A maker of steel guide rails needs one drilling and punching machine for long sections. Today each rail goes through three bench machines, and the holes drift apart. One operator should lay stock on the machine, slide each bar in by hand and find finished parts collected on it.

The work is a mild-steel channel (up to 450 N/mm² tensile), 25 mm wide, 20 mm high and 2 mm thick, worked with its open side up. Most bars are about a metre long. Some reach 2.4 m and carry the same four holes at one end. A slider runs inside the channel, so no burr may stand there.

It is a mid-priced machine: it must earn its place beside cheap bench tools, yet last for years of single-shift work in a dusty, oily shop. Stop buttons are needed at the loading place and at the heads. A stock feeder may follow later.

The builder makes special machines. It can cut, form, weld, machine, grind, print and paint, and buys castings, mouldings, gears, heat treatment and controls nearby.

| Subject | Target or limit |
|---|---|
| Quantity | 1 a year |
| Outer holes | 10 mm, 950 to 1,100 mm apart |
| Middle holes | 6 mm, countersunk to 8 mm outside |
| First middle hole | 250 to 450 mm from the left outer hole |
| Second middle hole | 500 to 650 mm from the left outer hole, at least 250 mm from the first and 450 mm from the right outer hole |
| Hole position | ±0.3 mm, set from the controls |
| Clamping to release | 15 s at most |
| Stock on the bed | 200 N |
| Working height | 850 to 1,000 mm |
| Floor space | 5.0 x 1.5 m |
| Height | 1.9 m |
| Mass | 1,500 kg at most |
| Supply | 400 V three-phase, 16 A; air at 6 bar |

**Design reasoning**

**What four holes in 15 seconds demand**

Shearing a 10 mm hole through 2 mm at 0.8 x 450 = 360 N/mm² takes π x 10 x 2 x 360 = 22.6 kN. A 6 mm drill at 0.096 mm a turn needs about 2,500 x 0.096 x 6²/8 = 1,080 Nmm. These forces set the heads. The 15 s sets how many there are.

1. **One station for each hole.** Drilling takes 4.2 s: 70 mm at 100 mm/s, 8 mm at 3 mm/s, and the return. Countersinking takes 3.7 s. One travelling drill station would need 2 x 7.9 s plus at least 3 s between holes, so it fails. Two drill columns work together between two presses. A third column steadies the bar between the second drill and the right press, and carries a part probe.

2. **Oil for the outer holes.** At 6 bar, 22.6 kN needs an air cylinder of about 220 mm bore. A 50 mm piston at 150 bar gives 1,963 x 15 = 29.5 kN. The 7 L/min pump needs 150 x 7/600 = 1.75 kW; its motor has 2.2 kW.

3. **Drill from above, countersink from below.** A step drill from below would save two units, but its exit burr would stand inside the channel. The upper drill leaves its burr outside, where the opposed countersink removes it. Punching downward also puts the burr outside. Bought self-feed units give 1.85 Nm and 990 N of thrust.

**Five heads that must come close**

4. **The left press is fixed.** Only distances between holes matter, so one head can be the datum. That leaves four axes of 300 mm.

5. **Heads hang from a portal.** A table under the work would block the lower drills and catch chips. The heads instead run on the front of a welded S235 portal with a 15 mm backplate. Columns use the low and top rails, 694 mm apart; the press uses a middle rail and the top one. The press's lower runners therefore never meet those of the columns. Drill columns close to 223 mm.

6. **The base steps back.** A lower drill reaches 752 mm below the work line, which puts that line at 900 mm and leaves 148 mm to the floor. The front beam is set back under the portal, 20 mm clear of the drill motors.

7. **Four equal ball screws.** Long screws of four lengths would also work. Instead, all are 16 x 5 mm with 700 mm of thread, their bearing blocks are staggered, and plain 14 mm shafts bring the drive from motors in one row. Each 1.3 Nm stepper pushes 1.3 x 2π/0.005 x 0.85 = 1,390 N. A press of about 100 kg accelerating at 0.8 m/s² needs 80 N plus friction. Tool forces act across the screws, so there are no brakes.

**Keeping cutting forces out of the rails**

8. **Each drill column holds its own work.** The vice and both drills sit on one 100 x 100 x 6 mm tube, so most of the thrust closes within it. The vice's seat ends 20 mm beside the drill's axis, and the bar itself bridges that gap. 990 N at 140 mm gives 139 Nm, under 4 N/mm² even at the cable holes. Pull-down jaws at 45 degrees press the bar on to seat and fence. Each should hold about 540 N of lift, an estimate to be tested; without friction only the jaw's own push of 290 N is left. At 6 bar a lower drill whose damper lost its oil would lift with 990 N. Regulators on the valve island therefore give the two lower drills 1.7 bar, which makes 990 x 1.7/6 = 280 N.

9. **Thick press frames.** The S355 frame is 100 mm thick. At the root of its 65 mm upper jaw, 29.5 kN x 83 mm over 70.4 cm³ gives 35 N/mm², with the front tie pillar ignored. The 95 mm rear wall, where a 16 mm bore crosses it, sees 29,500 x 142.5/(84 x 95²/6) + 29,500/(84 x 95) = 37 N/mm². The pillar is there against opening. Punch and die are O1 tool steel with 0.15 mm clearance a side. The ram's button floats in a T-slot, so only the die set's pillars guide the punch.

10. **A retractable length stop.** The right press carries a brass bar that enters the work's path. The operator pushes the work against it, the other four vices close, the bar withdraws, and the press moves to its hole and shuts its own vice. At full current a stall would press on the bar's rear guide with 3.5 kN, about 20 mm above its foot, and pull each of its two M4 screws with 3,500 x 20/(5 x 2) = 7 kN. Ordinary class 8.8 screws bear 5.1 kN. These are class 12.9, good for 8.5 kN, and the drive is set to half the motor's current, 1.5 A, which halves the pull to 3.5 kN.

**Getting bars in and out**

11. **A 2.8 m bed.** A 2.4 m bar rests on a track level with the vice seats. Front ramps hold stock and an air gate pushes a bar to the fence. Finished bars are tipped over the peak on to a rear slope. Ramps and slope stand on five ribs, 340 to 675 mm apart; three ribs at 1,015 mm would not carry bars under about 1.1 m. The second rib stands 48 mm clear of the pump motor's way out of the tank. Metre-long stock is laid flush with the track's right end, on the first two ribs, where two stock guides 510 mm apart catch it. Once finished, it is tipped over the second and third ribs. Their rear rest lies 6 mm above the bed's cross tubes, so short bars don't rock on these. A left back post on the third trestle would leave 1,995 mm for the slope. It stands on the base's left cross beam instead, and right post and end stop leave 2,480 mm, which a 2.4 m bar clears. Every head has a 30 degree lead-in.

12. **Services.** Four energy chains run behind the portal. Hydraulic hoses are laid to a 75 mm radius. The 40 L oil tank sits inside the base. A valve island shortens the air lines, and a socket awaits the feeder.

**Making one machine**

Patterns and moulds don't pay for one machine.

- Base, portal, columns and bed: sawn stock and cut plate, welded. Seats are milled after welding, so they need stock to remove.
- Brackets, blocks, clamps and die plates: milled from solid, with holes reachable in few set-ups.
- Shafts, bushes, rams, punches and dies: sawn or turned from bar.
- Cabinet: cut and bent DC01 sheet with clinched nuts.
- Belt guard: printed PA12.
- Bought: rails, screws, motors, drills, air cylinders, pump, valves, chains and controls.

**Assembly and service**

1. Weld the base. Weld and stress-relieve the portal, mill all its seats in one set-up, then weld it to the base and measure the rail seats. Paint, and fit eight levelling feet.
2. Lower in the oil pack; fit bed, rails and runners, then the stop buttons and the axes' switches.
3. Build each screw drive on the bench and bolt it on.
4. Hang the columns, then fit vices and drills.
5. Build and hang the presses.
6. Fit cabinet, chains, hoses and cables.
7. Shim vices and bed into line with the dies; test the stops and home the axes.

A die set slides out to the right with its cylinder left shut; on the right press, the length stop's screw is first unpinned and drawn out to the rear. Drill units come out once their clamp caps are off.

**Check against the brief**

The enclosure named under the weak spots is still missing from the model that follows, and holds up its release.

| Target | Verdict |
|---|---|
| One a year | Met: no dedicated tooling |
| Hole sizes, no inside burr | Tools fit; burr to be tested |
| Outer holes | Met: 872 to 1,172 mm |
| First middle hole | Met: 228 to 528 mm |
| Second middle hole | Met: 453 to 753 mm, at least 223 mm from the first and 405 mm from the right hole |
| ±0.3 mm | To be tested |
| 15 s | About 8.3 s at rated speeds; to be tested |
| 200 N on the bed | To be tested |
| Working height | Met: 900 mm, 890 to 930 mm over the feet's range |
| Floor space | 4.46 x 1.33 m without the enclosure, which has 0.54 m of length and 0.17 m of depth left; not shown until it is drawn |
| Height | Met: 1,652 mm, or 1,682 mm with the feet fully out |
| Mass | 1,280 kg estimated, which leaves 220 kg for the enclosure; to be weighed |
| Supply | 4.9 kW of rated output, at an efficiency and a power factor of about 0.75 each, draws about 12.5 A of the 16 A; start-up to be tested. Air cylinders are sized for 6 bar |
| Stop buttons | Met: one at the bed, one on the right post; either cuts motor power and vents the air |
| Stock laid on, finished parts collected | Ribs and slope take bars of 1 to 2.4 m; sliding to be tested |
| Mid-priced | Not costed; parts and hours have to be added up before release |
| Years of single shifts in dust and oil | Not shown: runners have wipers, but rails and ball screws need covers and the cabinet's vents need filters, none of them in the model yet; the life of screws and punches has to be worked out |

Weak spots I accept or must close:

- The heads have no guard, so safe work beside them is a need still missed. An interlocked enclosure is needed before production. Its opening for the bars, its doors to tools and slugs, the way its switches join the safety relay and the floor space it takes have to be worked out.
- The carriages share rails, so short hole patterns leave them little freedom.
- Welding the machined portal to the base can pull it; shims correct the vices, not the rails. The rail seats must be measured after that weld and, if they are out, milled again in one set-up with the pads for the screw drives and the left press, before the rails go on.
- The lower drills run on 1.7 bar instead of 6. Whether they still cut and return is to be tested.
- Seats and dies suit one section only.

design.py (build123d, millimetres) builds the pieces and their assembly, and ends with product, the parts list, where each made piece names the folder of its shop programs. Part 1 of 6:

FILE: design.py
"""Multi-head drilling and punching machine for long sections.

X runs along the bed, Y to the rear; zero is on the floor under the portal's right front corner.
The pieces of a head have their origin at its tool point on the work line, those of a screw drive on the screw's axis.
"""
import math

from build123d import *


# ---------------------------------------------------------------- threads
PITCH = {3: 0.5, 4: 0.7, 5: 0.8, 6: 1, 8: 1.25, 10: 1.5, 12: 1.75, 16: 2, 20: 2.5}
CLEAR = {3: 3.4, 4: 4.5, 5: 5.5, 6: 6.6, 8: 9, 10: 11, 12: 13.5}  # ISO 273 medium
CAP_HEAD = {3: 5.5, 4: 7, 5: 8.5, 6: 10, 8: 13, 10: 16, 12: 18}  # ISO 4762
CAP_KEY = {3: 2.5, 4: 3, 5: 4, 6: 5, 8: 6, 10: 8, 12: 10}
SUNK_HEAD = 2.24  # ISO 10642, times d
PORT_D, PORT_PITCH, SPOT_D, SPOT_DEPTH = 13.16, 1.337, 22, 2  # G1/4 port with its spot face, ISO 1179
NOSE_D, NOSE_PITCH, NOSE_LENGTH = 22, 1.5, 22  # ISO 6432 cylinder of 25 mm bore: nose M22x1.5
ROD_D, ROD_PITCH, ROD_OUT, ROD_THREAD = 10, 1.25, 28, 22  # its rod end M10x1.25
AIR_PORT_D, AIR_PORT_PITCH = 9.73, 0.907  # its ports G1/8
DOWEL_D, DOWEL_PRESS, DOWEL_SLIP = 6, 5.97, 6.02  # ISO 2338 pin and its two reamed holes
WASHER_T, FLOAT_HOLE, SHIM_T = 1.6, 11, 2  # ISO 7089 M8 over a hole that gives 1.5 each way; nominal shim

# ---------------------------------------------------------------- work line and heads
WORK_Y, WORK_Z = -275, 900
SECTION = (25, 20)  # the work: a channel of 2 mm wall, open upward, slid in along x by hand
SEAT, FENCE, HOLD_DOWN = -SECTION[1] / 2, SECTION[0] / 2, SECTION[1] / 2 + 1  # the faces under, behind and over it
LEAD_IN, LEAD_IN_ANGLE, LEAD_IN_INSET = 4, 30, 0.5  # funnel on the infeed side of every head
LEFT_PRESS_X = -1480
HEAD_X = {"press": -543, "column 2": -1007, "column 3": -766, "column 1": -1232}
TRAVEL = {"press": (-65, 235), "column 2": (-20, 280), "column 3": (-35, 265), "column 1": (-20, 280)}

# ---------------------------------------------------------------- base
BASE_LEFT, BASE_RIGHT = -4380, 20
BEAM_H, BEAM_WALL, LONG_FLANGE, CROSS_FLANGE = 280, 8, 100, 75
BASE_BOTTOM = 25
BASE_TOP, BEAM_MID = BASE_BOTTOM + BEAM_H, BASE_BOTTOM + BEAM_H / 2
FRONT_WEB, RECESS_WEB, REAR_WEB = -250, 20, 540
STEP_X, END_FRONT = -1495, -280
CROSS_XS = (BASE_LEFT, -3300)
STIFFENER_XS, RECESS_STIFFENER_X, STEP_STIFFENER_Y = (-1823, -2620, -3400, -4200), -674, -285
LUG_T, LUG_R, LUG_EYE, LUG_Z, LUG_HEEL = 25, 35, 25, 340, 77
LUGS = ((STEP_X - LUG_T, FRONT_WEB - LUG_HEEL), *[(x, y) for x in (BASE_RIGHT, BASE_LEFT - LUG_T) for y in (-285, 530)])
FOOT_PAD, FOOT_PAD_T, FOOT_OUT, FOOT_STUD, FOOT_THREAD = 50, 15, 45, 16, (8, 95)
ANCHOR_D, ANCHOR_OFFSET = 14, 60  # for an M12 floor anchor beside each foot
FEET = {"Front beam": (2790,), "Rear beam": (100, 1620, 3275, 4350), "End beam": (775,), "Cross beam": (110,)}  # along each beam
SKID_X, SKID = -2420, 70
BEARER_XS, BEARER_W, BEARER_T = (-2480, -1920), 60, 15
TANK_X, TANK_Y, TANK = -2200, -10, (680, 390, 200)
TANK_SCREW_YS = (-228, 208)
MANIFOLD_AT, FILTER_AT = (60, 90), (-290, 120)
RETURN_FILTER_X = -118  # on the manifold
PUMP_AT, PUMP_MOTOR_D, PUMP_MOTOR_H = (-200, -60), 200, 285
PUMP_SCREWS = [(PUMP_AT[0] + x, PUMP_AT[1] + y) for x in (-82, 82) for y in (-82, 82)]
MANIFOLD_SCREWS = [(MANIFOLD_AT[0], MANIFOLD_AT[1] + y) for y in (-30, 30)]
MANIFOLD_PORTS = [(MANIFOLD_AT[0] + x, MANIFOLD_AT[1]) for x in (-40, 40)]  # pressure and return
LID_THREADS = ((8, PUMP_SCREWS + MANIFOLD_SCREWS), (20, [FILTER_AT]))

# ---------------------------------------------------------------- portal
PORTAL_LEFT, PORTAL_TOP = -1555, 1300
POST_W, POST_D, TUBE_WALL = 120, 60, 5
TOP_BEAM_H, TOP_BEAM_D, BEAM_CAP_T = 120, 140, 5
POST_FOOT, POST_FOOT_T = 150, 12
POST_Z = BASE_TOP + POST_FOOT_T
POST_XS = (-POST_W / 2, PORTAL_LEFT + POST_W / 2)
PLATE_RIGHT, PLATE_BOTTOM, PLATE_TOP, PLATE_T = -91, 410, 835, 15
RAIL_LENGTH, RAIL_W, RAIL_H, RAIL_PITCH = 1120, 20, 15.5, 60  # size 20 profile rail
RAIL_HOLES = tuple(range(20, RAIL_LENGTH, RAIL_PITCH))
RAIL_Y, SEAT_W, SEAT_SHOULDER = -45, 25, 3
RAILS = {"low": (-1400, 522), "middle": (-1260, 724), "top": (-1400, 1216)}  # left end, height
RUNNER = (66, 28, 42)
RUNNER_HOLES = tuple((x, z) for x in (-16, 16) for z in (-16, 16))  # size 20 runner: M5 on 32 x 32
GUSSET_XS = (-325, -840, -1355)
PRESS_PAD_W, PRESS_PAD_T, PRESS_PAD_ZS, PRESS_PAD_SCREW = 150, 25, (-176, 215), 63
APRON_X, APRON_Z, APRON_W, APRON_H, APRON_T = -262, 419, 140, 110, 3
APRON_SCREWS = (-56, -28, 0, 28, 56)
STOP_BOX, STOP_BOX_Z = (64, 50, 88), 942
STOP_BOX_SCREWS = tuple((x, z) for x in (-24, 24) for z in (-36, 36))
PLUG_YS, PLUG_Z, PLUG_PLATE_T = (-112, -82, -52, -22), 448, 5
AIR_SET_AT, ISLAND_AT = (-1300, 623), (-1000, 790)  # behind the backplate
MAINS_PLUG_AT = (-300, -232, 28)
AIR_SET_SCREW, ISLAND_SCREW, ISLAND_PITCH = 55, 110, 17
REGULATED = (1, 4)  # the island's stations for the lower drills, whose valves sit on pressure regulators

# ---------------------------------------------------------------- screw drives
SCREW_Y, SCREW_D, LEAD, THREAD_LENGTH, TAIL_END = -48, 16, 5, 700, -855
SCREW_Z = {"press": 788, "column 2": 662, "column 3": 584, "column 1": 460}
BLOCK_X = {"press": -359, "column 2": -640, "column 3": -500, "column 1": -792}
FOOT_Y = -PLATE_T - SCREW_Y  # from the screw's axis to the backplate
BLOCK_T, BLOCK_R, BLOCK_HALF, BLOCK_SHOULDER, BLOCK_SCREW = 22, 23, 28, 6.4, 20
BLOCK_PAD = (34, 6, 60)
BLOCK_FOOT = FOOT_Y - BLOCK_PAD[1]
BEARING_7001, BEARING_6000 = (12, 28, 8), (10, 26, 8)
TAIL_JOURNAL, TAIL_SEAT = 10.01, 26.02  # m5 and G7 for the 6000 bearing, whose outer ring slides as the screw warms
CAP_X, CAP_T = BLOCK_SHOULDER + 2 * BEARING_7001[2], 6  # the cap bears on the outer rings, clear of the block
CAP_HOLES = tuple((y, z) for y in (-13, 13) for z in (-13, 13))
TAIL_X, TAIL_T, TAIL_SCREW, TAIL_FRONT = -716, 20, 20, -18
GRIP_D, GRIP_LENGTH = 34, 65
JOURNAL_D, SHAFT_D, FLAT_DEPTH, FLAT_LENGTH = 10, 14, 1, 18  # flats under the couplings' set screws
COUPLING_D, COUPLING_LENGTH, COUPLING_X, COUPLING_SCREWS = 25, 50, 33, (12, 38)
MOTOR_X, MOTOR_D, MOTOR_LENGTH, MOTOR_PILOT, MOTOR_SHAFT = -165, 64, 80, 38, 30
ENCODER_D, ENCODER_LENGTH = 44, 30
MOTOR_HOLES = ((25, 0), (0, 25), (-25, 0), (0, -25))
MOTOR_BRACKET_T, MOTOR_BRACKET_SCREW, MOTOR_COUPLING_X = 12, 22, -172
SHAFT_LENGTH = {head: MOTOR_COUPLING_X - x - COUPLING_X - COUPLING_LENGTH for head, x in BLOCK_X.items()}
NUT_D, NUT_FLANGE, NUT_BODY = 28, 10, 32  # 1605 ball nut: six holes on a 38 mm circle, counterbored to order
NUT_HOLES = (*[(y, z) for y in (-13.4, 13.4) for z in (-13.4, 13.4)], (0, -19), (0, 19))
NUT_X, NUT_BRACKET_T, NUT_SCREW_X, NUT_SCREW_Z = -99, 30, 22, 18
BUFFER_D, BUFFER_BORE, BUFFER_LENGTH, COLLAR_D, COLLAR_LENGTH = 42, 15.5, 15, 40, 14
COLLAR_SLIT, COLLAR_SCREW_X, COLLAR_SCREW_SEAT = 1.6, 13, 5
SWITCH_X = {head: HEAD_X[head] + TRAVEL[head][0] + NUT_X for head in HEAD_X}  # home switches
LIMIT_X = {head: HEAD_X[head] + TRAVEL[head][1] + NUT_X + NUT_BRACKET_T for head in HEAD_X}  # far limit switches
LIMIT_AT = {head: (LIMIT_X[head], z - 9) for head, z in SCREW_Z.items() if head != "press"}
SWITCH_LEAD = 16  # from a flat switch's screw to its lead

# ---------------------------------------------------------------- columns
CARRIAGE_T = 12
CARRIAGE_BACK = RAIL_Y - RUNNER[1] - WORK_Y
CARRIAGE_FRONT = CARRIAGE_BACK - CARRIAGE_T
COLUMN, COLUMN_WALL, COLUMN_BOTTOM, COLUMN_TOP = 100, 6, -394, 378
COLUMN_FACE = CARRIAGE_FRONT - COLUMN
CABLE_HOLE_D, CABLE_HOLE_Z, CABLE_HOLE_XS = 30, 120, (-18, 18)
WING, LEFT_WING, COLUMN_RUNNER, PRESS_LEFT = 110, -105, 75, -94
BUMPER_D, BUMPER_LENGTH, GAP_REACH, GAP_SCREWS = 12, 8, 20, ((23, 0), (37, 0))  # from a carriage's left edge
LOW_RAIL, MIDDLE_RAIL, TOP_RAIL = (RAILS[k][1] - WORK_Z for k in ("low", "middle", "top"))
PAD_T, CLAMP_Z, CLAMP_LENGTH, CLAMP_FOOT_HALF, CLAMP_HALF, CLAMP_GAP = 10, 358, 104, 56, 42, 1
CLAMP_CAP_FRONT = -36
DRILL_FOOT_HOLES = tuple((x, z) for x in (-48, 48) for z in (-38, 38))
DRILL_CAP_HOLES = tuple((x, z) for x in (-35, 35) for z in (-32, 32))
VICE_FOOT_T = 10
VICE_ROOT = COLUMN_FACE - SHIM_T - VICE_FOOT_T
VICE_FOOT_HOLES = tuple((x, z) for x in (-8, 32) for z in (2, -96))
VICE_X, VICE_Z, VICE_ARM_T, VICE_ROOF, VICE_TOP, VICE_CORNER = -35, 3, 30, 16, 24, 5.5
JAW_D, JAW_FACE, JAW_STROKE = 14, 18, 10
WEDGE_W, WEDGE_FACE, WEDGE_KNEE, WEDGE_RUN, WEDGE_PLAY = 24, -20, 7, 6, 0.1  # pull-down jaw, overhanging at 45 degrees
SHORT_REACH, LONG_REACH = 70, 122  # from the work line to the air cylinder's face
ANVIL_REACH = LONG_REACH - JAW_FACE - SEAT + JAW_STROKE  # the lower steady ends its stroke level with the seats
VICE_WINDOW = [(NOSE_LENGTH - SHORT_REACH, SEAT), (FENCE, SEAT), (FENCE, VICE_ROOF), (NOSE_LENGTH - SHORT_REACH, VICE_ROOF)]
VICE_MOUTH = [(WEDGE_FACE, SEAT), (FENCE, SEAT), (FENCE, HOLD_DOWN), (WEDGE_FACE, HOLD_DOWN)]
WEDGE_MOUTH = [(WEDGE_FACE, 2 * SEAT), (0, 2 * SEAT), (0, WEDGE_KNEE - WEDGE_FACE), (WEDGE_FACE, WEDGE_KNEE, VICE_CORNER)]
AIR_D, AIR_LENGTH, AIR_PORTS, AIR_PORT_X, THROTTLE_D = 28, 64, (10, 52), (10, 17), 14
NOZZLE_AT, NOZZLE_KNEE, NOZZLE_LEG, NOZZLE_LEAN = (-14, 90), 36, 40, 20
STEADY_SCREWS = ((17, -38), (17, -72))
STEADY_HALF, SHELF_T = 20, 12
PROBE_AT, PROBE_SHELF_Z = (27, 10), 60
VALVE, VALVE_X, VALVE_ZS, VALVE_SCREW = (50, 22, 92), 24, (324, -320), 22
JUNCTION_AT, JUNCTION_SCREW = (-18, -228), 14
AMPLIFIER_AT, AMPLIFIER_SCREWS = (-24, 208), (14, 28)
MIST_AT, MIST_SCREW = (32, 56), 32
SWITCH_AT = (28, 125)
ARM_X, ARM_T, ARM_FRONT, ARM_Z, ARM_H, ARM_FOOT_T = 19, 10, -100, 42, 86, 6
ARM_FOOT_SCREWS = tuple((x, ARM_Z + z) for x in (12, 35) for z in (12, 43, 74))
ARM_TAB_SCREWS = (50, 62)

# ---------------------------------------------------------------- self-feed drills, measured from the work line, with their quills part of the way out
BARREL_D, QUILL_D, PISTON_BORE, DRILL_STROKE = 56, 32, 50, 80
BIT_TIP, SINK_TIP, CHUCK_NOSE, QUILL_NOSE = 17, 14, 65, 94
QUILL_OUT, QUILL_TAIL_D, QUILL_BEARING = 48, 20, 270
CROSSHEAD, DAMPER_AT, DEPTH_ROD_AT, STOP_NUT_H = (541, 557), ((0, -66),), ((-8, -28),), 6
DRILL_DEPTH = {"upper": 30, "lower": 8}  # on to the stop nut: the drill goes 3 past the web, the countersink opens its hole to 8 from below
DAMPED, DAMPER_STROKE = 8, 12  # the last of each feed is at cutting speed
RING_AT, NOSE_AT, WIPER_AT, BARREL_AT, HEAD_AT, NECK_AT, STEP_AT, CASE_AT, COVER_AT = 150, 165, 258, 270, 472, 505, 652, 688, 738
DRILL_MOTOR_Y, DRILL_MOTOR_D, DRILL_MOTOR_AT = 125, 100, 430
SPINDLE_PULLEY, MOTOR_PULLEY, BELT_SPAN = 45, 30, (712, 728)

# ---------------------------------------------------------------- presses
FRAME_T, FRAME_BOTTOM, FRAME_TOP, FRAME_HUMP, FRAME_NOSE, FRAME_CHIN = 100, -205, 195, 245, -110, (-68, -130)
THROAT_BACK, THROAT_FLOOR, THROAT_ROOF, THROAT_R, NOSE_R = 95, -55, 130, 12, 10
FRAME_OUTLINE = [(CARRIAGE_FRONT, FRAME_BOTTOM), (CARRIAGE_FRONT, FRAME_HUMP), (THROAT_BACK, FRAME_HUMP), (THROAT_BACK, FRAME_TOP, THROAT_R), (FRAME_NOSE, FRAME_TOP),
                 (FRAME_NOSE, THROAT_ROOF), (THROAT_BACK, THROAT_ROOF, THROAT_R), (THROAT_BACK, THROAT_FLOOR, THROAT_R), (FRAME_NOSE, THROAT_FLOOR),
                 (FRAME_NOSE, FRAME_CHIN[1]), (*FRAME_CHIN, 8), (FRAME_CHIN[0], FRAME_BOTTOM, 14)]
FRAME_SCREWS = tuple((x, z) for x in (-30, 30) for z in (-150, 160))
PRESS_RUNNER, PRESS_TOP_RUNNER = 85, -62
TIE_Y, TIE_D = -88, 32
FLANGE_W, FLANGE_L, FLANGE_T, FLANGE_GAP = 100, 140, 40, 0.3  # the flange bears on the barrel's collar, clear of the frame
FLANGE_HOLES = tuple((x, y) for x in (-35, 35) for y in (-55, 55))
CYLINDER_D, CYLINDER_H, CYLINDER_BORE, CYLINDER_DEPTH, CYLINDER_COLLAR = 76, 150, 50, 138, (86, 12)
OIL_BAR = 150
PORT_ZS, PORT_TURN = (66, 129), {"left": 80, "right": 58}
RAM_ROD_D, RAM_STROKE, RAM_THREAD = 20, 25, 18
GLAND_H, GLAND_NECK, GLAND_PILOT, GLAND_LIP = 58, 70, 25, (57, 4)
PISTON_H, PISTON_SEAL_Z, BAND_ZS, GLAND_SEAL_Z, ROD_SEAL_Z, WIPER_Z = 26, 13, (5, 21), 48, 60, 6
PISTON_GROOVE, BAND_GROOVE, RING_GROOVE = (39, 4.2), (46.9, 4), (45, 3.8)  # root and width: ISO 7425-1, ISO 10766, O-ring 45 x 3
CUP_GROOVE, WIPER_GROOVE, WIPER_MOUTH = (25, 4.5), (28, 4), 22  # a slim U-cup, which snaps into a closed groove; the wiper
PISTON_Z = FRAME_TOP + GLAND_NECK + RAM_STROKE
RAM_Z, RAM_T, RAM_HALF, PUNCH_PLATE_T = 76, 40, 32, 15
TEE_FLOOR, TEE_W, TEE_H, TEE_NECK, TEE_PLAY, BUTTON_H = 20, 32, 10, 22, 0.2, 22  # T-slot and button: 1 mm of float each way
RAM_ROD_LENGTH = PISTON_Z - RAM_Z - TEE_FLOOR - BUTTON_H
FLAG, FLAG_SCREWS = (30, 30, 10), ((-8, 7), (8, 7))
PUNCH_DOWELS = ((-22, 0), (22, 0))
PUNCH_PLATE_HOLES = tuple((x, y) for x in (-21, 21) for y in (-16, 16))
PUNCH_D, PUNCH_SHANK, PUNCH_HEAD, PUNCH_LENGTH = 10, 16, 20, 63
DIE_D, DIE_H, DIE_BORE, KNOCK_OUTS = 25, 20, 10.3, ((-9.8, 0), (9.8, 0))
SLUG_WAY, CHUTE_THREAD = 13, 26
DIE_HALF, DIE_FRONT, DIE_BACK, DIE_TONGUE = FRAME_T / 2, -58, 82, (-42, -17)
DIE_STOP_T, DIE_STOP_SCREWS = 8, ((-14, -78), (30, -78))
DIE_SCREWS = ((30, -40), (-30, 50))
PILLARS, PILLAR_D, PILLAR_LENGTH, BUSH_D, BUSH_H = ((0, -40), (0, 42)), 16, 160, 22, 28
STRIPPER_TOP, STRIPPER_FRONT, STRIPPER_BACK, TUNNEL_FRONT = 22, -31, 31, -16
TUNNEL = [(TUNNEL_FRONT, SEAT), (FENCE, SEAT), (FENCE, HOLD_DOWN), (TUNNEL_FRONT, HOLD_DOWN)]
STRIPPER_SCREWS, STRIPPER_DOWELS = ((-42, 23), (42, 23), (-20, -23.5), (20, -23.5)), ((-8, -23.5), (8, 23))
PART_SENSOR_SCREWS = ((-12, 16), (4, 16))
NOSE_PLATE_SCREWS = ((-30, -100), (30, -100))
GAUGE_AT, GAUGE_BAR, GAUGE_STROKE, GAUGE_SHAFT, GAUGE_BUSH = (26, -2), 16, 12, 12, (16, 16)  # length stop
GAUGE_JOURNAL, GAUGE_SLOT, SPRING_PIN = GAUGE_SHAFT - 0.08, GAUGE_BAR + 0.2, (4, 24)
GAUGE_PIN_Y = STRIPPER_BACK + DOWEL_D / 2
GAUGE_GUIDE, GAUGE_GUIDE_TOP, GAUGE_GUIDE_SCREW = (34, 10), 15, 12.5
GAUGE_GUIDE_Y = STRIPPER_BACK + DOWEL_D + GAUGE_STROKE + GAUGE_GUIDE[1] / 2
GAUGE_COLLAR_Y, GAUGE_SCREW_Y, GAUGE_SCREW_LENGTH, GAUGE_THREAD = 85, 61, 165, 24
GAUGE_MOTOR_AT, GEARBOX_LENGTH, GAUGE_PULLEY_D, GAUGE_PULLEY_LENGTH = (151, 178), 100, 32, 24
GAUGE_HUB_Y, GAUGE_HUB_PIN = CARRIAGE_BACK + 0.1 + GAUGE_PULLEY_LENGTH, 7
IDLER_AT = (GAUGE_AT[0], GAUGE_MOTOR_AT[1])
BELT_GUARD_H, BELT_GUARD_SCREWS = 33, ((IDLER_AT[0], 88), (88, IDLER_AT[1]))

# ---------------------------------------------------------------- infeed bed and magazine
BED_POST, BED_POST_XS, BED_POST_Y, REAR_SHOE_Y = 65, (-1655, -2605, -3690), -300, 590
SHOE, SHOE_SCREW = (120, 92, 20), 49
SHOE_TOP = BASE_TOP + 2 * SHOE[2] + SHIM_T
CROSS_TUBE = (50, 60)
BED_PLATE_Z, BED_PLATE_T, BED_PLATE_X, BED_PLATE_Y = 690, 10, (-2755, -1560), (-345, -235)
BED_BEAM, STRIP, TRACK = (60, 50), (25, 60), (50, 80)
BED_LENGTH, STRIP_Y, TRACK_FRONT, TRACK_WALL = 2800, -280, -299, 5  # the pocket between guides and fence is 36.5, the section's diagonal 32
BED_BEAM_Z = BED_PLATE_Z + BED_PLATE_T
STRIP_Z = BED_BEAM_Z + BED_BEAM[1]
TRACK_Z = STRIP_Z + STRIP[1]
BED_SCREW_XS, STRIP_SCREW_XS, POST_HEAD_SCREW = (-1750, -2130, -2510), (-2900, -3300, -4250), 65
POST_HEAD_SCREW_XS = (BED_POST_XS[2] - POST_HEAD_SCREW, BED_POST_XS[2] + POST_HEAD_SCREW)
ALL_STRIP_SCREW_XS = BED_SCREW_XS + POST_HEAD_SCREW_XS + STRIP_SCREW_XS
PROP_X, PROP, PROP_WALL, PROP_BOTTOM = -3105, 60, 4, 190
PROP_SCREW_ZS = (215, 270, 725)
GUIDE_XS, GUIDE, GUIDE_SCREW_ZS = (-1755, -2265, -2725, -3695), (50, 10, 163), (18, 62)
FEEDER_SOCKET_X, FEEDER_SOCKET_SCREWS = -3480, ((-20, 18), (20, 18))
CHEEK_XS, CHEEK_T = (-1860, -2200, -2875, -3540, -4210), 10  # the second one leaves the pump motor its way up
GATE_X, GATE_SCREW_ZS, GATE_REACH, GATE_FACE, GATE_STROKE = CHEEK_XS[0], (-44, -60), 95, 25, 25
TRACK_FENCE = (270, 10, 10)
CHEEK_TOE, CHEEK_PEAK, CHEEK_HEEL, CHEEK_HOLE = (WORK_Y + FENCE, WORK_Z), (-152, 958), (392, 413), (-142, 920)  # the heel lies above the cross tubes
WEAR_STRIP, RAMP_ANGLE, RAMP_LENGTH = (30, 5), 30, 116
HORN_W, HORN_H = 25, 32
BACK_TUBE, BACK_Y, BACK_Z, BACK_LENGTH = 50, 85, 855, 2750
END_POST_X = BASE_LEFT + CROSS_FLANGE / 2  # on the left cross beam, beyond the end stop
REAR_TIE, REAR_TIE_Y, REAR_TIE_LENGTH = 40, 500, 2300
END_STOP, END_STOP_LENGTH, END_STOP_FOOT, END_STOP_TILT = (50, 100), 380, (-199, 828), 45
STATION, STATION_X, STATION_FOOT, STATION_TILT = (560, 80, 55), -2055, (-385, 678), 35
STATION_SCREW_XS, STATION_SCREW_Y = (-268, 268), 14
BUTTON_PITCH, BUTTON_Y = 35, 46

# ---------------------------------------------------------------- control cabinet
STAND_XS, STAND_BAR, STAND_TOP = (-695, -5), (30, 25), 915  # left upright
CABINET_X, CABINET_Y, CABINET_Z = -345, REAR_WEB + STAND_BAR[1], 370
CABINET, CABINET_T, CABINET_BEND, CABINET_LIP = (800, 300, 540), 2, 2, 25
CABINET_SCREWS = tuple((x - CABINET_X, z) for x in STAND_XS for z in (90, 330))
HANGER_SCREWS = tuple((x - CABINET_X, 500) for x in STAND_XS)
DOOR_SCREWS = tuple((x, z) for x in (-385, 385) for z in (40, 270, 500))
HATCH_AT, HATCH = (185, 440), (270, 140)
HATCH_SCREWS = (*[(x, z) for x in (-90, -30, 30, 90) for z in (-61, 61)], (-126, 0), (126, 0))
ENTRY_AT, ENTRY_HOLES, ENTRY_PITCH, ENTRY_SCREW = (-140, 30), 20, 16, 180
GEAR_PLATE_T, DIN_X, DIN_ZS, DIN_LENGTH, DIN_SCREWS = 6, -5, (150, 295), 690, (-300, 0, 300)
WALL_NUTS = [*[(HATCH_AT[0] + x, HATCH_AT[1] + z) for x, z in HATCH_SCREWS], *[(ENTRY_AT[0] + x, ENTRY_AT[1]) for x in (-ENTRY_SCREW, ENTRY_SCREW)]]
CLINCH_HOLE = 5.4  # M4 self-clinching nut
ISOLATOR_AT, ISOLATOR_NECK, ISOLATOR_PEG = (160, 440), 22, 19  # in the left wall
ISOLATOR_HOLES = {22.5: 0, 5: ISOLATOR_PEG}  # diameter: height over its centre, for the neck and for the peg against turning
PLATE_EARTH, BODY_EARTH, COVER_EARTH, FRAME_EARTH, LUG_STACK = (-312, 82), (100, 35), (200, 100), (-1420, 430), 2.6
DEVICES = {  # width, depth and height of what sits on the rails
    "Controller": (130, 80, 100), "Stepper drive": (32, 95, 115), "Drive supply": (85, 130, 125), "Control supply": (42, 160, 130), "Safety relay": (22, 110, 100),
    "Main contactor": (45, 95, 80), "Motor starter": (45, 100, 90), "Main breaker": (54, 75, 85), "Terminal strip": (345, 55, 56),
    "Supply fuses": (48, 65, 75), "Drive fuses": (31, 65, 75),
}

# ---------------------------------------------------------------- energy chains
LINK_PITCH, LINK_H, LINK_W, LINK_WALL, LINK_GRAMS = 56, 40, 60, 3, 45
CHAIN_ARM, CHAIN_END_SCREW = (30, 15), 14
CHAIN_Y = {"press": 175, "column 3": 240, "column 2": 305, "column 1": 370}
CHAIN_ARM_X = {"press": 35, "column 3": 0, "column 2": 0, "column 1": 0}
TRAY_Z, TRAY_T = 160, 6
# Slope of each link, from the carriage on: the upper run, then the return loop
CHAIN_SLOPES = {
    "press": ((15, 28, 40, 48, 52, 54, 56, 62), (75, 85, 92, 98, 104, 110, 115, 120, 125, 130, 135, 138, 140, 150)),
    "column 3": ((12, 20, 24, 26, 27, 28, 30, 32, 34, 38, 45), (58, 72, 84, 94, 102, 110, 117, 123, 128, 132, 136, 140, 140, 145)),
    "column 2": ((5, 9, 11, 12, 14, 15, 16, 18, 20, 23, 25, 28, 32, 36, 42), (54, 68, 84, 98, 110, 120, 126, 132, 136, 138, 140, 145)),
    "column 1": ((3, 5, 6, 7, 7, 8, 8, 8, 9, 9, 10, 11, 13, 16, 20, 25, 30), (42, 58, 76, 96, 112, 124, 132, 136, 138, 140, 140, 145)),
}


def run_pins(slopes):
    pins = [(0, 0)]
    for slope in map(math.radians, slopes):
        pins.append((pins[-1][0] + LINK_PITCH * math.cos(slope), pins[-1][1] - LINK_PITCH * math.sin(slope)))
    return pins


def chain_pins(head):
    """The pivots (x, z) of a chain, from the carriage to the tray."""
    pins = run_pins(sum(CHAIN_SLOPES[head], ()))
    left, top = HEAD_X[head] + CHAIN_ARM_X[head] + LINK_PITCH / 2, TRAY_Z + LINK_H / 2 + LINK_WALL - pins[-1][1]
    return [(left + x, top + z) for x, z in pins]


ANCHOR_X = {head: chain_pins(head)[-1][0] - LINK_PITCH / 2 for head in CHAIN_Y}
TRAY_X = (round(min(ANCHOR_X.values())) - 30, round(max(ANCHOR_X.values())) + 20)

# ================================================================ features
# Each works on the part that is being built. Across an axis, places are given in the other two coordinates, in the order x, y, z.
PLANES = {"x": Plane.YZ, "y": Plane.XZ, "z": Plane.XY}
AXES = {"x": Vector(1, 0, 0), "y": Vector(0, 1, 0), "z": Vector(0, 0, 1)}
CUT, CENTRE = Mode.SUBTRACT, ((0, 0),)


def across(axis, level):
    return Plane(AXES[axis] * level, PLANES[axis].x_dir, PLANES[axis].z_dir)


def about(size, middle=0):
    return middle - size / 2, middle + size / 2


def shifted(points, by):
    return [(a + by[0], b + by[1], *radius) for a, b, *radius in points]


def rounded_polygon(corners, plane=Plane.XY):
    """A corner's third number is its radius."""
    with BuildSketch(plane) as outline:
        Polygon(*[c[:2] for c in corners], align=None)
        for corner in corners:
            if len(corner) == 3:
                fillet(outline.vertices().sort_by_distance(corner[:2])[0], corner[2])
    return outline.sketch


def prism(axis, span, corners, mode=Mode.ADD):
    extrude(rounded_polygon(corners, across(axis, min(span))), abs(span[1] - span[0]), AXES[axis], mode=mode)


def block(x, y, z, r=0, axis="z", mode=Mode.ADD):
    """A block between three spans, with its edges along the axis rounded."""
    spans = {"x": x, "y": y, "z": z}
    span = spans.pop(axis)
    a, b = spans.values()
    with BuildSketch(across(axis, min(span))) as outline:
        with Locations((sum(a) / 2, sum(b) / 2)):
            Rectangle(abs(a[1] - a[0]), abs(b[1] - b[0]))
        if r:
            fillet(outline.vertices(), r)
    extrude(outline.sketch, abs(span[1] - span[0]), AXES[axis], mode=mode)


def rod(d, axis, span, at=CENTRE, mode=Mode.ADD):
    with BuildSketch(across(axis, min(span))) as circles:
        with Locations(*at):
            Circle(d / 2)
    extrude(circles.sketch, abs(span[1] - span[0]), AXES[axis], mode=mode)


def hexagon(flats, axis, span, at=CENTRE, mode=Mode.ADD):
    with BuildSketch(across(axis, min(span))) as outline:
        with Locations(*at):
            RegularPolygon(flats / 2, 6, major_radius=False)
    extrude(outline.sketch, abs(span[1] - span[0]), AXES[axis], mode=mode)


def holes(d, axis, span, at=CENTRE):
    rod(d, axis, span, at, CUT)


def tapped(m, axis, face, depth, at=CENTRE, pitch=None):
    """Blind threads from a face, drilled three pitches deeper; the depth's sign is their direction."""
    pitch = pitch or PITCH[m]
    holes(m, axis, (face, face + depth), at)
    holes(m - pitch, axis, (face, face + depth + math.copysign(3 * pitch, depth)), at)


def lead_in(x, mouth):
    """Flares an opening (y, z) toward the face at x, from which the work comes."""
    sections = []
    for flare in (LEAD_IN, -LEAD_IN_INSET / 2):
        level = across("x", x + (LEAD_IN - flare) / math.tan(math.radians(LEAD_IN_ANGLE)))
        root = rounded_polygon(mouth, level).wire().offset_2d(-LEAD_IN_INSET)
        sections.append(Face(root.offset_2d(LEAD_IN_INSET + flare)))
    loft(sections, ruled=True, mode=CUT)


def flat(d, end, length):
    """A flat toward +y on a shaft along z, from its end on."""
    block(about(d), (d / 2 - FLAT_DEPTH, d), (end, end + length), mode=CUT)


def countersunk(m, axis, face, depth, at=CENTRE):
    """Through holes for ISO 10642 screws, sunk at the face."""
    with Locations(*[Plane(across(axis, face).from_local_coords(p), z_dir=AXES[axis] * -depth) for p in at]):
        CounterSinkHole(CLEAR[m] / 2, SUNK_HEAD * m / 2, abs(depth), 90)


def tube(w, h, wall, axis, span):
    """Hollow section about the axis, with the corners of cold-formed tube."""
    with BuildSketch(across(axis, span[0])) as section:
        RectangleRounded(w, h, 2 * wall)
        RectangleRounded(w - 2 * wall, h - 2 * wall, wall, mode=CUT)
    extrude(section.sketch, span[1] - span[0], AXES[axis])


def channel(flange, length, feet=()):
    """Base channel along y, its back on x = 0 and its toes toward +x."""
    block((0, flange), (0, length), about(BEAM_H))
    block((BEAM_WALL, flange), (0, length), about(BEAM_H - 2 * BEAM_WALL), mode=CUT)
    for y in feet:
        holes(FOOT_STUD + 2, "z", (-BEAM_H / 2, 0), [(FOOT_OUT, y)])
        holes(ANCHOR_D, "z", (-BEAM_H / 2, 0), [(FOOT_OUT, y - ANCHOR_OFFSET)])


def turned(profile, mode=Mode.ADD):
    """Revolves (diameter, z) about z; a corner's third number is its chamfer."""
    with BuildSketch(Plane.XZ) as half:
        Polygon(*[(c[0] / 2, c[1]) for c in profile], align=None)
        for d, z, *edge in profile:
            if edge:
                chamfer(half.vertices().sort_by_distance((d / 2, z))[0], edge[0])
    revolve(half.sketch, Axis.Z, mode=mode)


def belt(d1, d2, distance, span, thickness=1.5):
    """A closed belt round a wheel on the z axis and a second one at that distance along y."""
    with BuildSketch(across("z", span[0])) as loop:
        for grow, mode in ((thickness, Mode.ADD), (0, CUT)):
            r1, r2 = d1 / 2 + grow, d2 / 2 + grow
            sin = (r1 - r2) / distance
            cos = math.sqrt(1 - sin * sin)
            with BuildLine():
                ThreePointArc((-r1 * cos, r1 * sin), (0, -r1), (r1 * cos, r1 * sin))
                ThreePointArc((r2 * cos, distance + r2 * sin), (0, distance + r2), (-r2 * cos, distance + r2 * sin))
                for side in (-1, 1):
                    Line((side * r1 * cos, r1 * sin), (side * r2 * cos, distance + r2 * sin))
            make_face(mode=mode)
    extrude(loop.sketch, span[1] - span[0], AXES["z"])


def fins(d, height, count, span):
    """Cooling ribs along z, out to the diameter d."""
    with BuildSketch(across("z", span[0])) as ribs:
        with PolarLocations(d / 2 - height, count):
            Rectangle(2 * height, 3)
    extrude(ribs.sketch, span[1] - span[0], AXES["z"])


# ================================================================ base
def make_front_beam():
    with BuildPart() as part:
        channel(LONG_FLANGE, STEP_X - LUG_T - BASE_LEFT, FEET["Front beam"])
        holes(8, "x", (0, BEAM_WALL), [(PROP_X - BASE_LEFT, z - BEAM_MID) for z in PROP_SCREW_ZS[:2]])
    return part.part


def make_recess_beam():
    with BuildPart() as part:
        channel(LONG_FLANGE, BASE_RIGHT - STEP_X - 2 * CROSS_FLANGE)
    return part.part


def make_rear_beam():
    with BuildPart() as part:
        channel(LONG_FLANGE, BASE_RIGHT - BASE_LEFT, FEET["Rear beam"])
    return part.part


def make_step_beam():
    with BuildPart() as part:
        channel(CROSS_FLANGE, REAR_WEB - FRONT_WEB + LONG_FLANGE)
    return part.part


def make_end_beam():
    with BuildPart() as part:
        channel(CROSS_FLANGE, REAR_WEB - END_FRONT, FEET["End beam"])
    return part.part


def make_cross_beam():
    with BuildPart() as part:
        channel(CROSS_FLANGE, REAR_WEB - FRONT_WEB, FEET["Cross beam"])
    return part.part


def make_stiffener():
    with BuildPart() as part:
        block((BEAM_WALL, LONG_FLANGE - 2), about(BEAM_WALL), about(BEAM_H - 2 * BEAM_WALL))
    return part.part


def make_cross_stiffener():
    with BuildPart() as part:
        block((BEAM_WALL, CROSS_FLANGE), about(BEAM_WALL), about(BEAM_H - 2 * BEAM_WALL))
    return part.part


def make_lifting_lug():
    with BuildPart() as part:
        foot, shoulder = BASE_BOTTOM - LUG_Z, BASE_TOP - LUG_Z - 5
        prism("x", (0, LUG_T), [(-LUG_R, foot), (LUG_HEEL, foot), (LUG_HEEL, shoulder), (LUG_R, shoulder), (LUG_R, 0), (-LUG_R, 0)])
        rod(2 * LUG_R, "x", (0, LUG_T))
        holes(LUG_EYE, "x", (0, LUG_T))
    return part.part


def make_foot_pad():
    with BuildPart() as part:
        block(about(FOOT_PAD), (-ANCHOR_OFFSET - 20, FOOT_PAD / 2), (0, FOOT_PAD_T), r=4)
        holes(FOOT_STUD, "z", (0, FOOT_PAD_T))
        holes(ANCHOR_D, "z", (0, FOOT_PAD_T), [(0, -ANCHOR_OFFSET)])
    return part.part


def make_skid_pad():
    """The base rests on two of these when it is moved on rollers."""
    with BuildPart() as part:
        block(about(SKID), about(SKID), (-FOOT_PAD_T, 0), r=4)
    return part.part


def make_levelling_foot():
    """Turned from above, inside the channel: it lowers the base by 10 or lifts it by 30."""
    with BuildPart() as part:
        turned([(0, 0), (60, 0), (60, FOOT_THREAD[0], 3), (0, FOOT_THREAD[0])])
        rod(FOOT_STUD, "z", FOOT_THREAD)
        hexagon(10, "z", (FOOT_THREAD[1], FOOT_THREAD[1] + 10))
    return part.part


def make_tank_bearer():
    with BuildPart() as part:
        block(about(BEARER_W), (FRONT_WEB, REAR_WEB), (0, BEARER_T))
        holes(8, "z", (0, BEARER_T), [(0, y) for y in TANK_SCREW_YS])
    return part.part


def make_chain_tray():
    with BuildPart() as part:
        block((0, TRAY_X[1] - TRAY_X[0]), (RECESS_WEB, REAR_WEB), (-TRAY_T, 0))
        holes(5, "z", (-TRAY_T, 0), [(ANCHOR_X[head] - TRAY_X[0], y + side * CHAIN_END_SCREW) for head, y in CHAIN_Y.items() for side in (-1, 1)])
    return part.part


# ================================================================ portal
def make_right_post():
    with BuildPart() as part:
        tube(POST_W, POST_D, TUBE_WALL, "z", (0, PORTAL_TOP - TOP_BEAM_H - POST_Z))
        holes(4, "y", (-POST_D / 2, 0), shifted(STOP_BOX_SCREWS, (0, STOP_BOX_Z - POST_Z)))
        holes(7, "y", (0, POST_D / 2), [(0, 50)])  # weld vent
    return part.part


def make_left_post():
    with BuildPart() as part:
        tube(POST_W, POST_D, TUBE_WALL, "z", (0, PORTAL_TOP - TOP_BEAM_H - POST_Z))
        holes(7, "y", (0, POST_D / 2), [(0, 50)])  # weld vent
    return part.part


def make_post_foot():
    with BuildPart() as part:
        block(about(POST_FOOT), about(POST_FOOT), (0, POST_FOOT_T), r=4)
    return part.part


def make_top_beam():
    with BuildPart() as part:
        tube(TOP_BEAM_D, TOP_BEAM_H, TUBE_WALL, "x", (0, -PORTAL_LEFT))
        holes(7, "y", (0, TOP_BEAM_D / 2), [(200, 0)])  # weld vent
    return part.part


def make_beam_cap():
    with BuildPart() as part:
        block((0, BEAM_CAP_T), about(TOP_BEAM_D - 2), about(TOP_BEAM_H - 2), r=2 * TUBE_WALL - 1, axis="x")
    return part.part


def make_backplate():
    """Origin: on its back, at the portal's right end and the plate's lower edge."""
    with BuildPart() as part:
        through, corner = (-PLATE_T, 0), (0, -PLATE_BOTTOM)
        block((PORTAL_LEFT, PLATE_RIGHT), through, (0, PLATE_TOP - PLATE_BOTTOM), r=3, axis="y")
        for head, z in SCREW_Z.items():
            for x, half in ((BLOCK_X[head] + BLOCK_T / 2, BLOCK_SCREW), (MOTOR_X - MOTOR_BRACKET_T / 2, MOTOR_BRACKET_SCREW)):
                holes(CLEAR[6], "y", through, shifted([(x, z - half), (x, z + half)], corner))
            holes(4, "y", through, shifted([(SWITCH_X[head], z)], corner))
            holes(7, "y", through, shifted([(SWITCH_X[head] + SWITCH_LEAD, z)], corner))
        holes(4, "y", through, shifted(LIMIT_AT.values(), corner))
        holes(7, "y", through, shifted(LIMIT_AT.values(), (0, SWITCH_LEAD - PLATE_BOTTOM)))
        tapped(4, "z", PLATE_TOP - PLATE_BOTTOM, -10, [(LIMIT_X["press"] - 7, -PLATE_T / 2)])
        holes(4, "y", through, shifted([(APRON_X + x, APRON_Z) for x in APRON_SCREWS], corner))
        for (x, z), half in ((AIR_SET_AT, AIR_SET_SCREW), (ISLAND_AT, ISLAND_SCREW)):
            holes(5, "y", through, shifted([(x - half, z), (x + half, z)], corner))
        tails = [(BLOCK_X[head] + TAIL_X + TAIL_T / 2, z + side * TAIL_SCREW) for head, z in SCREW_Z.items() for side in (-1, 1)]
        holes(5, "y", through, shifted(tails, corner))
        holes(6, "y", through, shifted([FRAME_EARTH], corner))
    return part.part


def make_rail_seat():
    with BuildPart() as part:
        rail_seat(-PLATE_T - RAIL_Y)
    return part.part


def make_top_rail_seat():
    with BuildPart() as part:
        rail_seat(-RAIL_Y)
    return part.part


def rail_seat(depth):
    """Face and shoulder are milled after welding; the rail is pushed down on the shoulder."""
    block((0, RAIL_LENGTH), (-SEAT_SHOULDER, depth), about(SEAT_W))
    block((0, RAIL_LENGTH), (-SEAT_SHOULDER, 0), (-RAIL_W / 2, SEAT_W), mode=CUT)
    tapped(5, "y", 0, 12, [(x, 0) for x in RAIL_HOLES])


def make_block_pad():
    with BuildPart() as part:
        width, thickness, height = BLOCK_PAD
        block(about(width), (-thickness, 0), about(height), r=2, axis="y")
        holes(CLEAR[6], "y", (-thickness, 0), [(0, -BLOCK_SCREW), (0, BLOCK_SCREW)])
    return part.part


def make_seat_gusset():
    with BuildPart() as part:
        prism("x", about(8), [(0, 0), (0, 52), (-5, 52), (-38, 5), (-38, 0)])
    return part.part


def make_lower_press_pad():
    with BuildPart() as part:
        block(about(PRESS_PAD_W), (0, RUNNER[1] - RAIL_Y - PLATE_T), about(PRESS_PAD_T))
        tapped(10, "y", 0, 22, [(-PRESS_PAD_SCREW, 0), (PRESS_PAD_SCREW, 0)])
    return part.part


def make_upper_press_pad():
    with BuildPart() as part:
        block(about(PRESS_PAD_W), (0, RUNNER[1] - RAIL_Y), about(PRESS_PAD_T))
        tapped(10, "y", 0, 22, [(-PRESS_PAD_SCREW, 0), (PRESS_PAD_SCREW, 0)])
    return part.part


def make_plug_plate():
    with BuildPart() as part:
        prism("x", (0, PLUG_PLATE_T), [(-135, -36, 4), (0, -36), (95, -16, 4), (95, 48, 4), (-135, 48, 4)])
        holes(4, "x", (0, PLUG_PLATE_T), [(y, z) for y in PLUG_YS for z in (-22, 22)])
    return part.part


def make_chip_apron():
    with BuildPart() as part:
        block(about(APRON_W), (-APRON_T, 0), (8 - APRON_H, 8), r=3, axis="y")
        holes(CLEAR[4], "y", (-APRON_T, 0), [(x, 0) for x in APRON_SCREWS])
    return part.part


def make_apron_strip():
    with BuildPart() as part:
        block(about(APRON_W), (-3, 0), about(16), r=2, axis="y")
        holes(CLEAR[4], "y", (-3, 0), [(x, 0) for x in APRON_SCREWS])
    return part.part


def make_profile_rail():
    with BuildPart() as part:
        block((0, RAIL_LENGTH), (-RAIL_H, 0), about(RAIL_W))
        for side in (-1, 1):
            block((0, RAIL_LENGTH), (-10, -5), (side * 7.5, side * RAIL_W), mode=CUT)
        holes(6, "y", (-RAIL_H, 0), [(x, 0) for x in RAIL_HOLES])
        holes(9.5, "y", (-RAIL_H, -7), [(x, 0) for x in RAIL_HOLES])
    return part.part


def make_runner_block():
    with BuildPart() as part:
        length, height, width = RUNNER
        block(about(length - 18), (-height, -4), about(width))
        block(about(length), (1 - height, -4), about(width - 2))
        block(about(length), (-RAIL_H - 0.04, 0), about(RAIL_W + 0.08), mode=CUT)
        for side in (-1, 1):
            block(about(length), (-9.96, -5.04), (side * 7.54, side * 12))
        holes(5, "y", (-height, 8 - height), RUNNER_HOLES)
        hexagon(7, "x", (length / 2, length / 2 + 4), [(6 - height, 0)])  # grease nipple
        rod(6, "x", (length / 2 + 4, length / 2 + 11), [(6 - height, 0)])
    return part.part


# ================================================================ screw drives
def make_ball_screw():
    """The ball groove belongs to the bought set and isn't drawn."""
    with BuildPart() as part:
        end = COUPLING_X + COUPLING_LENGTH / 2 - 2
        tail_seat = [(JOURNAL_D, -THREAD_LENGTH - 12), (TAIL_JOURNAL, -THREAD_LENGTH - 10), (TAIL_JOURNAL, -THREAD_LENGTH)]
        turned([(0, TAIL_END), (JOURNAL_D, TAIL_END, 0.5), *tail_seat, (SCREW_D, -THREAD_LENGTH, 0.5), (SCREW_D, BLOCK_SHOULDER),
                (12, BLOCK_SHOULDER), (12, CAP_X + 9, 0.5), (JOURNAL_D, CAP_X + 9), (JOURNAL_D, end, 0.5), (0, end)])
        flat(JOURNAL_D, end, -FLAT_LENGTH)
    return part.part


def make_ball_nut():
    with BuildPart() as part:
        rod(48, "x", (-NUT_FLANGE, 0))
        block((-NUT_FLANGE, 0), about(40), about(48), mode=Mode.INTERSECT)
        rod(NUT_D - 0.04, "x", (0, NUT_BODY))
        holes(SCREW_D + 0.08, "x", (-NUT_FLANGE, NUT_BODY))
        holes(CLEAR[5], "x", (-NUT_FLANGE, 0), NUT_HOLES)
        holes(9, "x", (-NUT_FLANGE, -4.5), NUT_HOLES)
    return part.part


def make_nut_bracket():
    with BuildPart() as part:
        front = WORK_Y + CARRIAGE_BACK - SCREW_Y
        prism("x", (0, NUT_BRACKET_T), [(front, -25), (22, -25, 6), (22, 25, 6), (front, 25)])
        holes(NUT_D, "x", (0, NUT_BRACKET_T))
        tapped(5, "x", 0, 10, NUT_HOLES)
        tapped(6, "y", front, 10, [(NUT_SCREW_X, -NUT_SCREW_Z), (NUT_SCREW_X, NUT_SCREW_Z)])
    return part.part


def make_bearing_block():
    with BuildPart() as part:
        prism("x", (0, BLOCK_T), [(BLOCK_FOOT, -BLOCK_HALF), (BLOCK_FOOT, BLOCK_HALF), (-BLOCK_R, BLOCK_HALF, 26), (-BLOCK_R, -BLOCK_HALF, 26)])
        holes(24, "x", (0, BLOCK_T))
        holes(BEARING_7001[1], "x", (BLOCK_SHOULDER, BLOCK_T))  # seat of a pair of 7001 bearings, H7
        tapped(4, "x", BLOCK_T, -8, CAP_HOLES)
        tapped(6, "y", BLOCK_FOOT, -12, [(BLOCK_T / 2, -BLOCK_SCREW), (BLOCK_T / 2, BLOCK_SCREW)])
    return part.part


def make_bearing_cap():
    with BuildPart() as part:
        rod(2 * BLOCK_R + 2, "x", (0, CAP_T))
        holes(24, "x", (0, CAP_T))
        holes(CLEAR[4], "x", (0, CAP_T), CAP_HOLES)
    return part.part


def make_tail_block():
    with BuildPart() as part:
        block((0, TAIL_T), (TAIL_FRONT, BLOCK_FOOT), about(2 * BLOCK_HALF), r=1, axis="x")
        holes(TAIL_SEAT, "x", (0, TAIL_T))
        holes(CLEAR[5], "y", (TAIL_FRONT, BLOCK_FOOT), [(TAIL_T / 2, -TAIL_SCREW), (TAIL_T / 2, TAIL_SCREW)])
    return part.part


def make_motor_bracket():
    with BuildPart() as part:
        half, through = MOTOR_D / 2, (-MOTOR_BRACKET_T, 0)
        block(through, (0, FOOT_Y), about(MOTOR_D))
        rod(2 * half, "x", through)
        holes(MOTOR_PILOT, "x", through)
        holes(CLEAR[4], "x", through, MOTOR_HOLES)
        tapped(6, "y", FOOT_Y, -12, [(-MOTOR_BRACKET_T / 2, side * MOTOR_BRACKET_SCREW) for side in (-1, 1)])
    return part.part

def make_thrust_inner_ring():
    with BuildPart() as part:
        bore, _, width = BEARING_7001
        turned([(bore, 0), (bore + 5.1, 0), (bore + 5.1, width), (bore, width)])
    return part.part


def make_thrust_outer_ring():
    with BuildPart() as part:
        bore, outside, width = BEARING_7001
        turned([(bore + 5.7, 0), (outside, 0, 0.3), (outside, width, 0.3), (bore + 5.7, width)])
    return part.part


def make_tail_inner_ring():
    with BuildPart() as part:
        bore, _, width = BEARING_6000
        turned([(bore, 0), (bore + 5.1, 0), (bore + 5.1, width), (bore, width)])
    return part.part


def make_tail_outer_ring():
    with BuildPart() as part:
        bore, outside, width = BEARING_6000
        turned([(bore + 5.7, 0), (outside, 0, 0.3), (outside, width, 0.3), (bore + 5.7, width)])
    return part.part


def make_coupling():
    """Two steel hubs bonded into a polyurethane sleeve, drawn as one"""
    with BuildPart() as part:
        middle = COUPLING_LENGTH / 2
        turned([(JOURNAL_D, 0), (COUPLING_D, 0, 1), (COUPLING_D, COUPLING_LENGTH, 1), (SHAFT_D, COUPLING_LENGTH), (SHAFT_D, middle), (JOURNAL_D, middle)])
        holes(5, "y", (0, COUPLING_D), [(0, z) for z in COUPLING_SCREWS])
    return part.part


def make_press_drive_shaft():
    with BuildPart() as part:
        drive_shaft(SHAFT_LENGTH["press"])
    return part.part


def make_column_1_drive_shaft():
    with BuildPart() as part:
        drive_shaft(SHAFT_LENGTH["column 1"])
    return part.part


def make_column_2_drive_shaft():
    with BuildPart() as part:
        drive_shaft(SHAFT_LENGTH["column 2"])
    return part.part


def make_column_3_drive_shaft():
    with BuildPart() as part:
        drive_shaft(SHAFT_LENGTH["column 3"])
    return part.part


def drive_shaft(length):
    rod(SHAFT_D, "z", (0, length))
    flat(SHAFT_D, 0, FLAT_LENGTH)
    flat(SHAFT_D, length, -FLAT_LENGTH)


def make_buffer():
    with BuildPart() as part:
        turned([(BUFFER_BORE, 0), (BUFFER_D, 0, 2), (BUFFER_D, BUFFER_LENGTH, 2), (BUFFER_BORE, BUFFER_LENGTH)])
    return part.part


def make_stop_collar():
    """9 kN in its M5 screw hold about 3.4 kN along the greased ball screw."""
    with BuildPart() as part:
        screw = [(COLLAR_SCREW_X, COLLAR_LENGTH / 2)]
        turned([(SCREW_D, 0), (COLLAR_D, 0, 1), (COLLAR_D, COLLAR_LENGTH, 1), (SCREW_D, COLLAR_LENGTH)])
        block((0, COLLAR_D), about(COLLAR_SLIT), (0, COLLAR_LENGTH), mode=CUT)
        holes(5, "y", (-COLLAR_D, 0), screw)
        holes(CLEAR[5], "y", (0, COLLAR_D), screw)
        holes(CAP_HEAD[5] + 0.5, "y", (COLLAR_SCREW_SEAT, COLLAR_D), screw)
    return part.part


def make_setting_grip():
    with BuildPart() as part:
        turned([(JOURNAL_D, 0), (GRIP_D - 8, 0, 1), (GRIP_D - 8, 14), (GRIP_D, 18), (GRIP_D, GRIP_LENGTH, 2), (JOURNAL_D, GRIP_LENGTH)])
        holes(6, "y", (0, GRIP_D), [(0, GRIP_LENGTH - 15)])
    return part.part


def make_stepper_case():
    with BuildPart() as part:
        turned([(JOURNAL_D + 0.06, -2), (MOTOR_PILOT - 0.04, -2, 0.3), (MOTOR_PILOT - 0.04, 0), (MOTOR_D, 0), (MOTOR_D, 3), (MOTOR_D - 2, 3), (MOTOR_D - 2, 8),
                (MOTOR_D, 8), (MOTOR_D, MOTOR_LENGTH, 2), (JOURNAL_D + 0.06, MOTOR_LENGTH), (JOURNAL_D + 0.06, 68), (36, 68), (36, 14), (JOURNAL_D + 0.06, 14)])
        holes(4, "z", (0, 10), MOTOR_HOLES)
        hexagon(13, "y", (-MOTOR_D / 2 - 8, -MOTOR_D / 2 + 3), [(0, 66)])
    return part.part


def make_stepper_band():
    with BuildPart() as part:
        turned([(MOTOR_D - 2, 3), (MOTOR_D + 1, 3), (MOTOR_D + 1, 8), (MOTOR_D - 2, 8)])
    return part.part


def make_stepper_rotor():
    with BuildPart() as part:
        end = MOTOR_LENGTH + 14
        turned([(0, -MOTOR_SHAFT), (JOURNAL_D, -MOTOR_SHAFT, 0.5), (JOURNAL_D, 14.1), (35.4, 14.1), (35.4, 67.9), (JOURNAL_D, 67.9), (JOURNAL_D, end - 2),
                (30, end - 2), (30, end), (0, end)])
        flat(JOURNAL_D, -MOTOR_SHAFT, FLAT_LENGTH)
    return part.part


def make_encoder():
    with BuildPart() as part:
        turned([(ENCODER_D - 5, 0), (ENCODER_D, 0), (ENCODER_D, ENCODER_LENGTH, 3), (0, ENCODER_LENGTH), (0, 20), (ENCODER_D - 5, 20)])
    return part.part


def make_home_switch():
    with BuildPart() as part:
        flat_switch()
    return part.part


def make_limit_switch():
    with BuildPart() as part:
        flat_switch()
    return part.part


def flat_switch():
    block((-7, 25), (-8, 0), about(18), r=2, axis="y")
    holes(CLEAR[4], "y", (-8, 0))
    holes(8, "y", (-8, -3))


def make_press_limit_switch():
    """It stands on the backplate's edge and looks down on the nut bracket."""
    with BuildPart() as part:
        block((-14, 0), (-46, 0), (0, 4))
        block((-14, 0), (-60, -46), (SCREW_Z["press"] + 29 - PLATE_TOP, 8), r=2)
        holes(CLEAR[4], "z", (0, 4), [(-7, -PLATE_T / 2)])
    return part.part


def make_gap_switch():
    """The neighbour's plate comes under its tip 12 mm before the bumper; from there the two close only at creep speed"""
    with BuildPart() as part:
        block((-GAP_REACH, GAP_SCREWS[1][0] + 6), (-8, 0), about(18), r=2, axis="y")
        block((-GAP_REACH, 0), (-2, 0), about(18), mode=CUT)
        holes(CLEAR[4], "y", (-8, 0), GAP_SCREWS)
        holes(8, "y", (-8, -3), GAP_SCREWS)
    return part.part


def make_carriage_bumper():
    with BuildPart() as part:
        turned([(0, -8), (5, -8, 0.5), (5, 0), (BUMPER_D, 0), (BUMPER_D, BUMPER_LENGTH, 1), (0, BUMPER_LENGTH)])
    return part.part


# ================================================================ columns
def make_drill_column():
    with BuildPart() as part:
        column_tube()
        holes(5, "y", (-COLUMN / 2, 0), ARM_FOOT_SCREWS)
    return part.part


def make_mist_column():
    with BuildPart() as part:
        front = (-COLUMN / 2, 0)
        column_tube()
        holes(4, "y", front, shifted([(0, -MIST_SCREW), (0, MIST_SCREW)], MIST_AT))
        holes(4, "y", front, shifted([(0, -12), (0, 12)], SWITCH_AT))
    return part.part


def make_steady_column():
    with BuildPart() as part:
        front = (-COLUMN / 2, 0)
        column_tube()
        holes(4, "y", front, [(VALVE_X, z + side * VALVE_SCREW) for z in VALVE_ZS for side in (-1, 1)])
        holes(4, "y", front, shifted([(-JUNCTION_SCREW, 0), (JUNCTION_SCREW, 0)], JUNCTION_AT))
        holes(4, "y", front, shifted([(x, 0) for x in AMPLIFIER_SCREWS], AMPLIFIER_AT))
        holes(8, "y", front, [NOZZLE_AT])
    return part.part


def column_tube():
    """Origin: on the tube's axis, at the height of the work line."""
    tube(COLUMN, COLUMN, COLUMN_WALL, "z", (COLUMN_BOTTOM, COLUMN_TOP))
    holes(6, "y", (-COLUMN / 2, 0), VICE_FOOT_HOLES)
    holes(CABLE_HOLE_D, "y", (0, COLUMN / 2), [(x, CABLE_HOLE_Z) for x in CABLE_HOLE_XS])


def make_grommet():
    with BuildPart() as part:
        bore, lip, top = CABLE_HOLE_D - 4, CABLE_HOLE_D + 2, COLUMN_WALL + 2
        turned([(bore, -2, 0.5), (lip, -2, 1), (lip, 0), (CABLE_HOLE_D, 0), (CABLE_HOLE_D, COLUMN_WALL), (lip, COLUMN_WALL), (lip, top, 1), (bore, top, 0.5)])
    return part.part
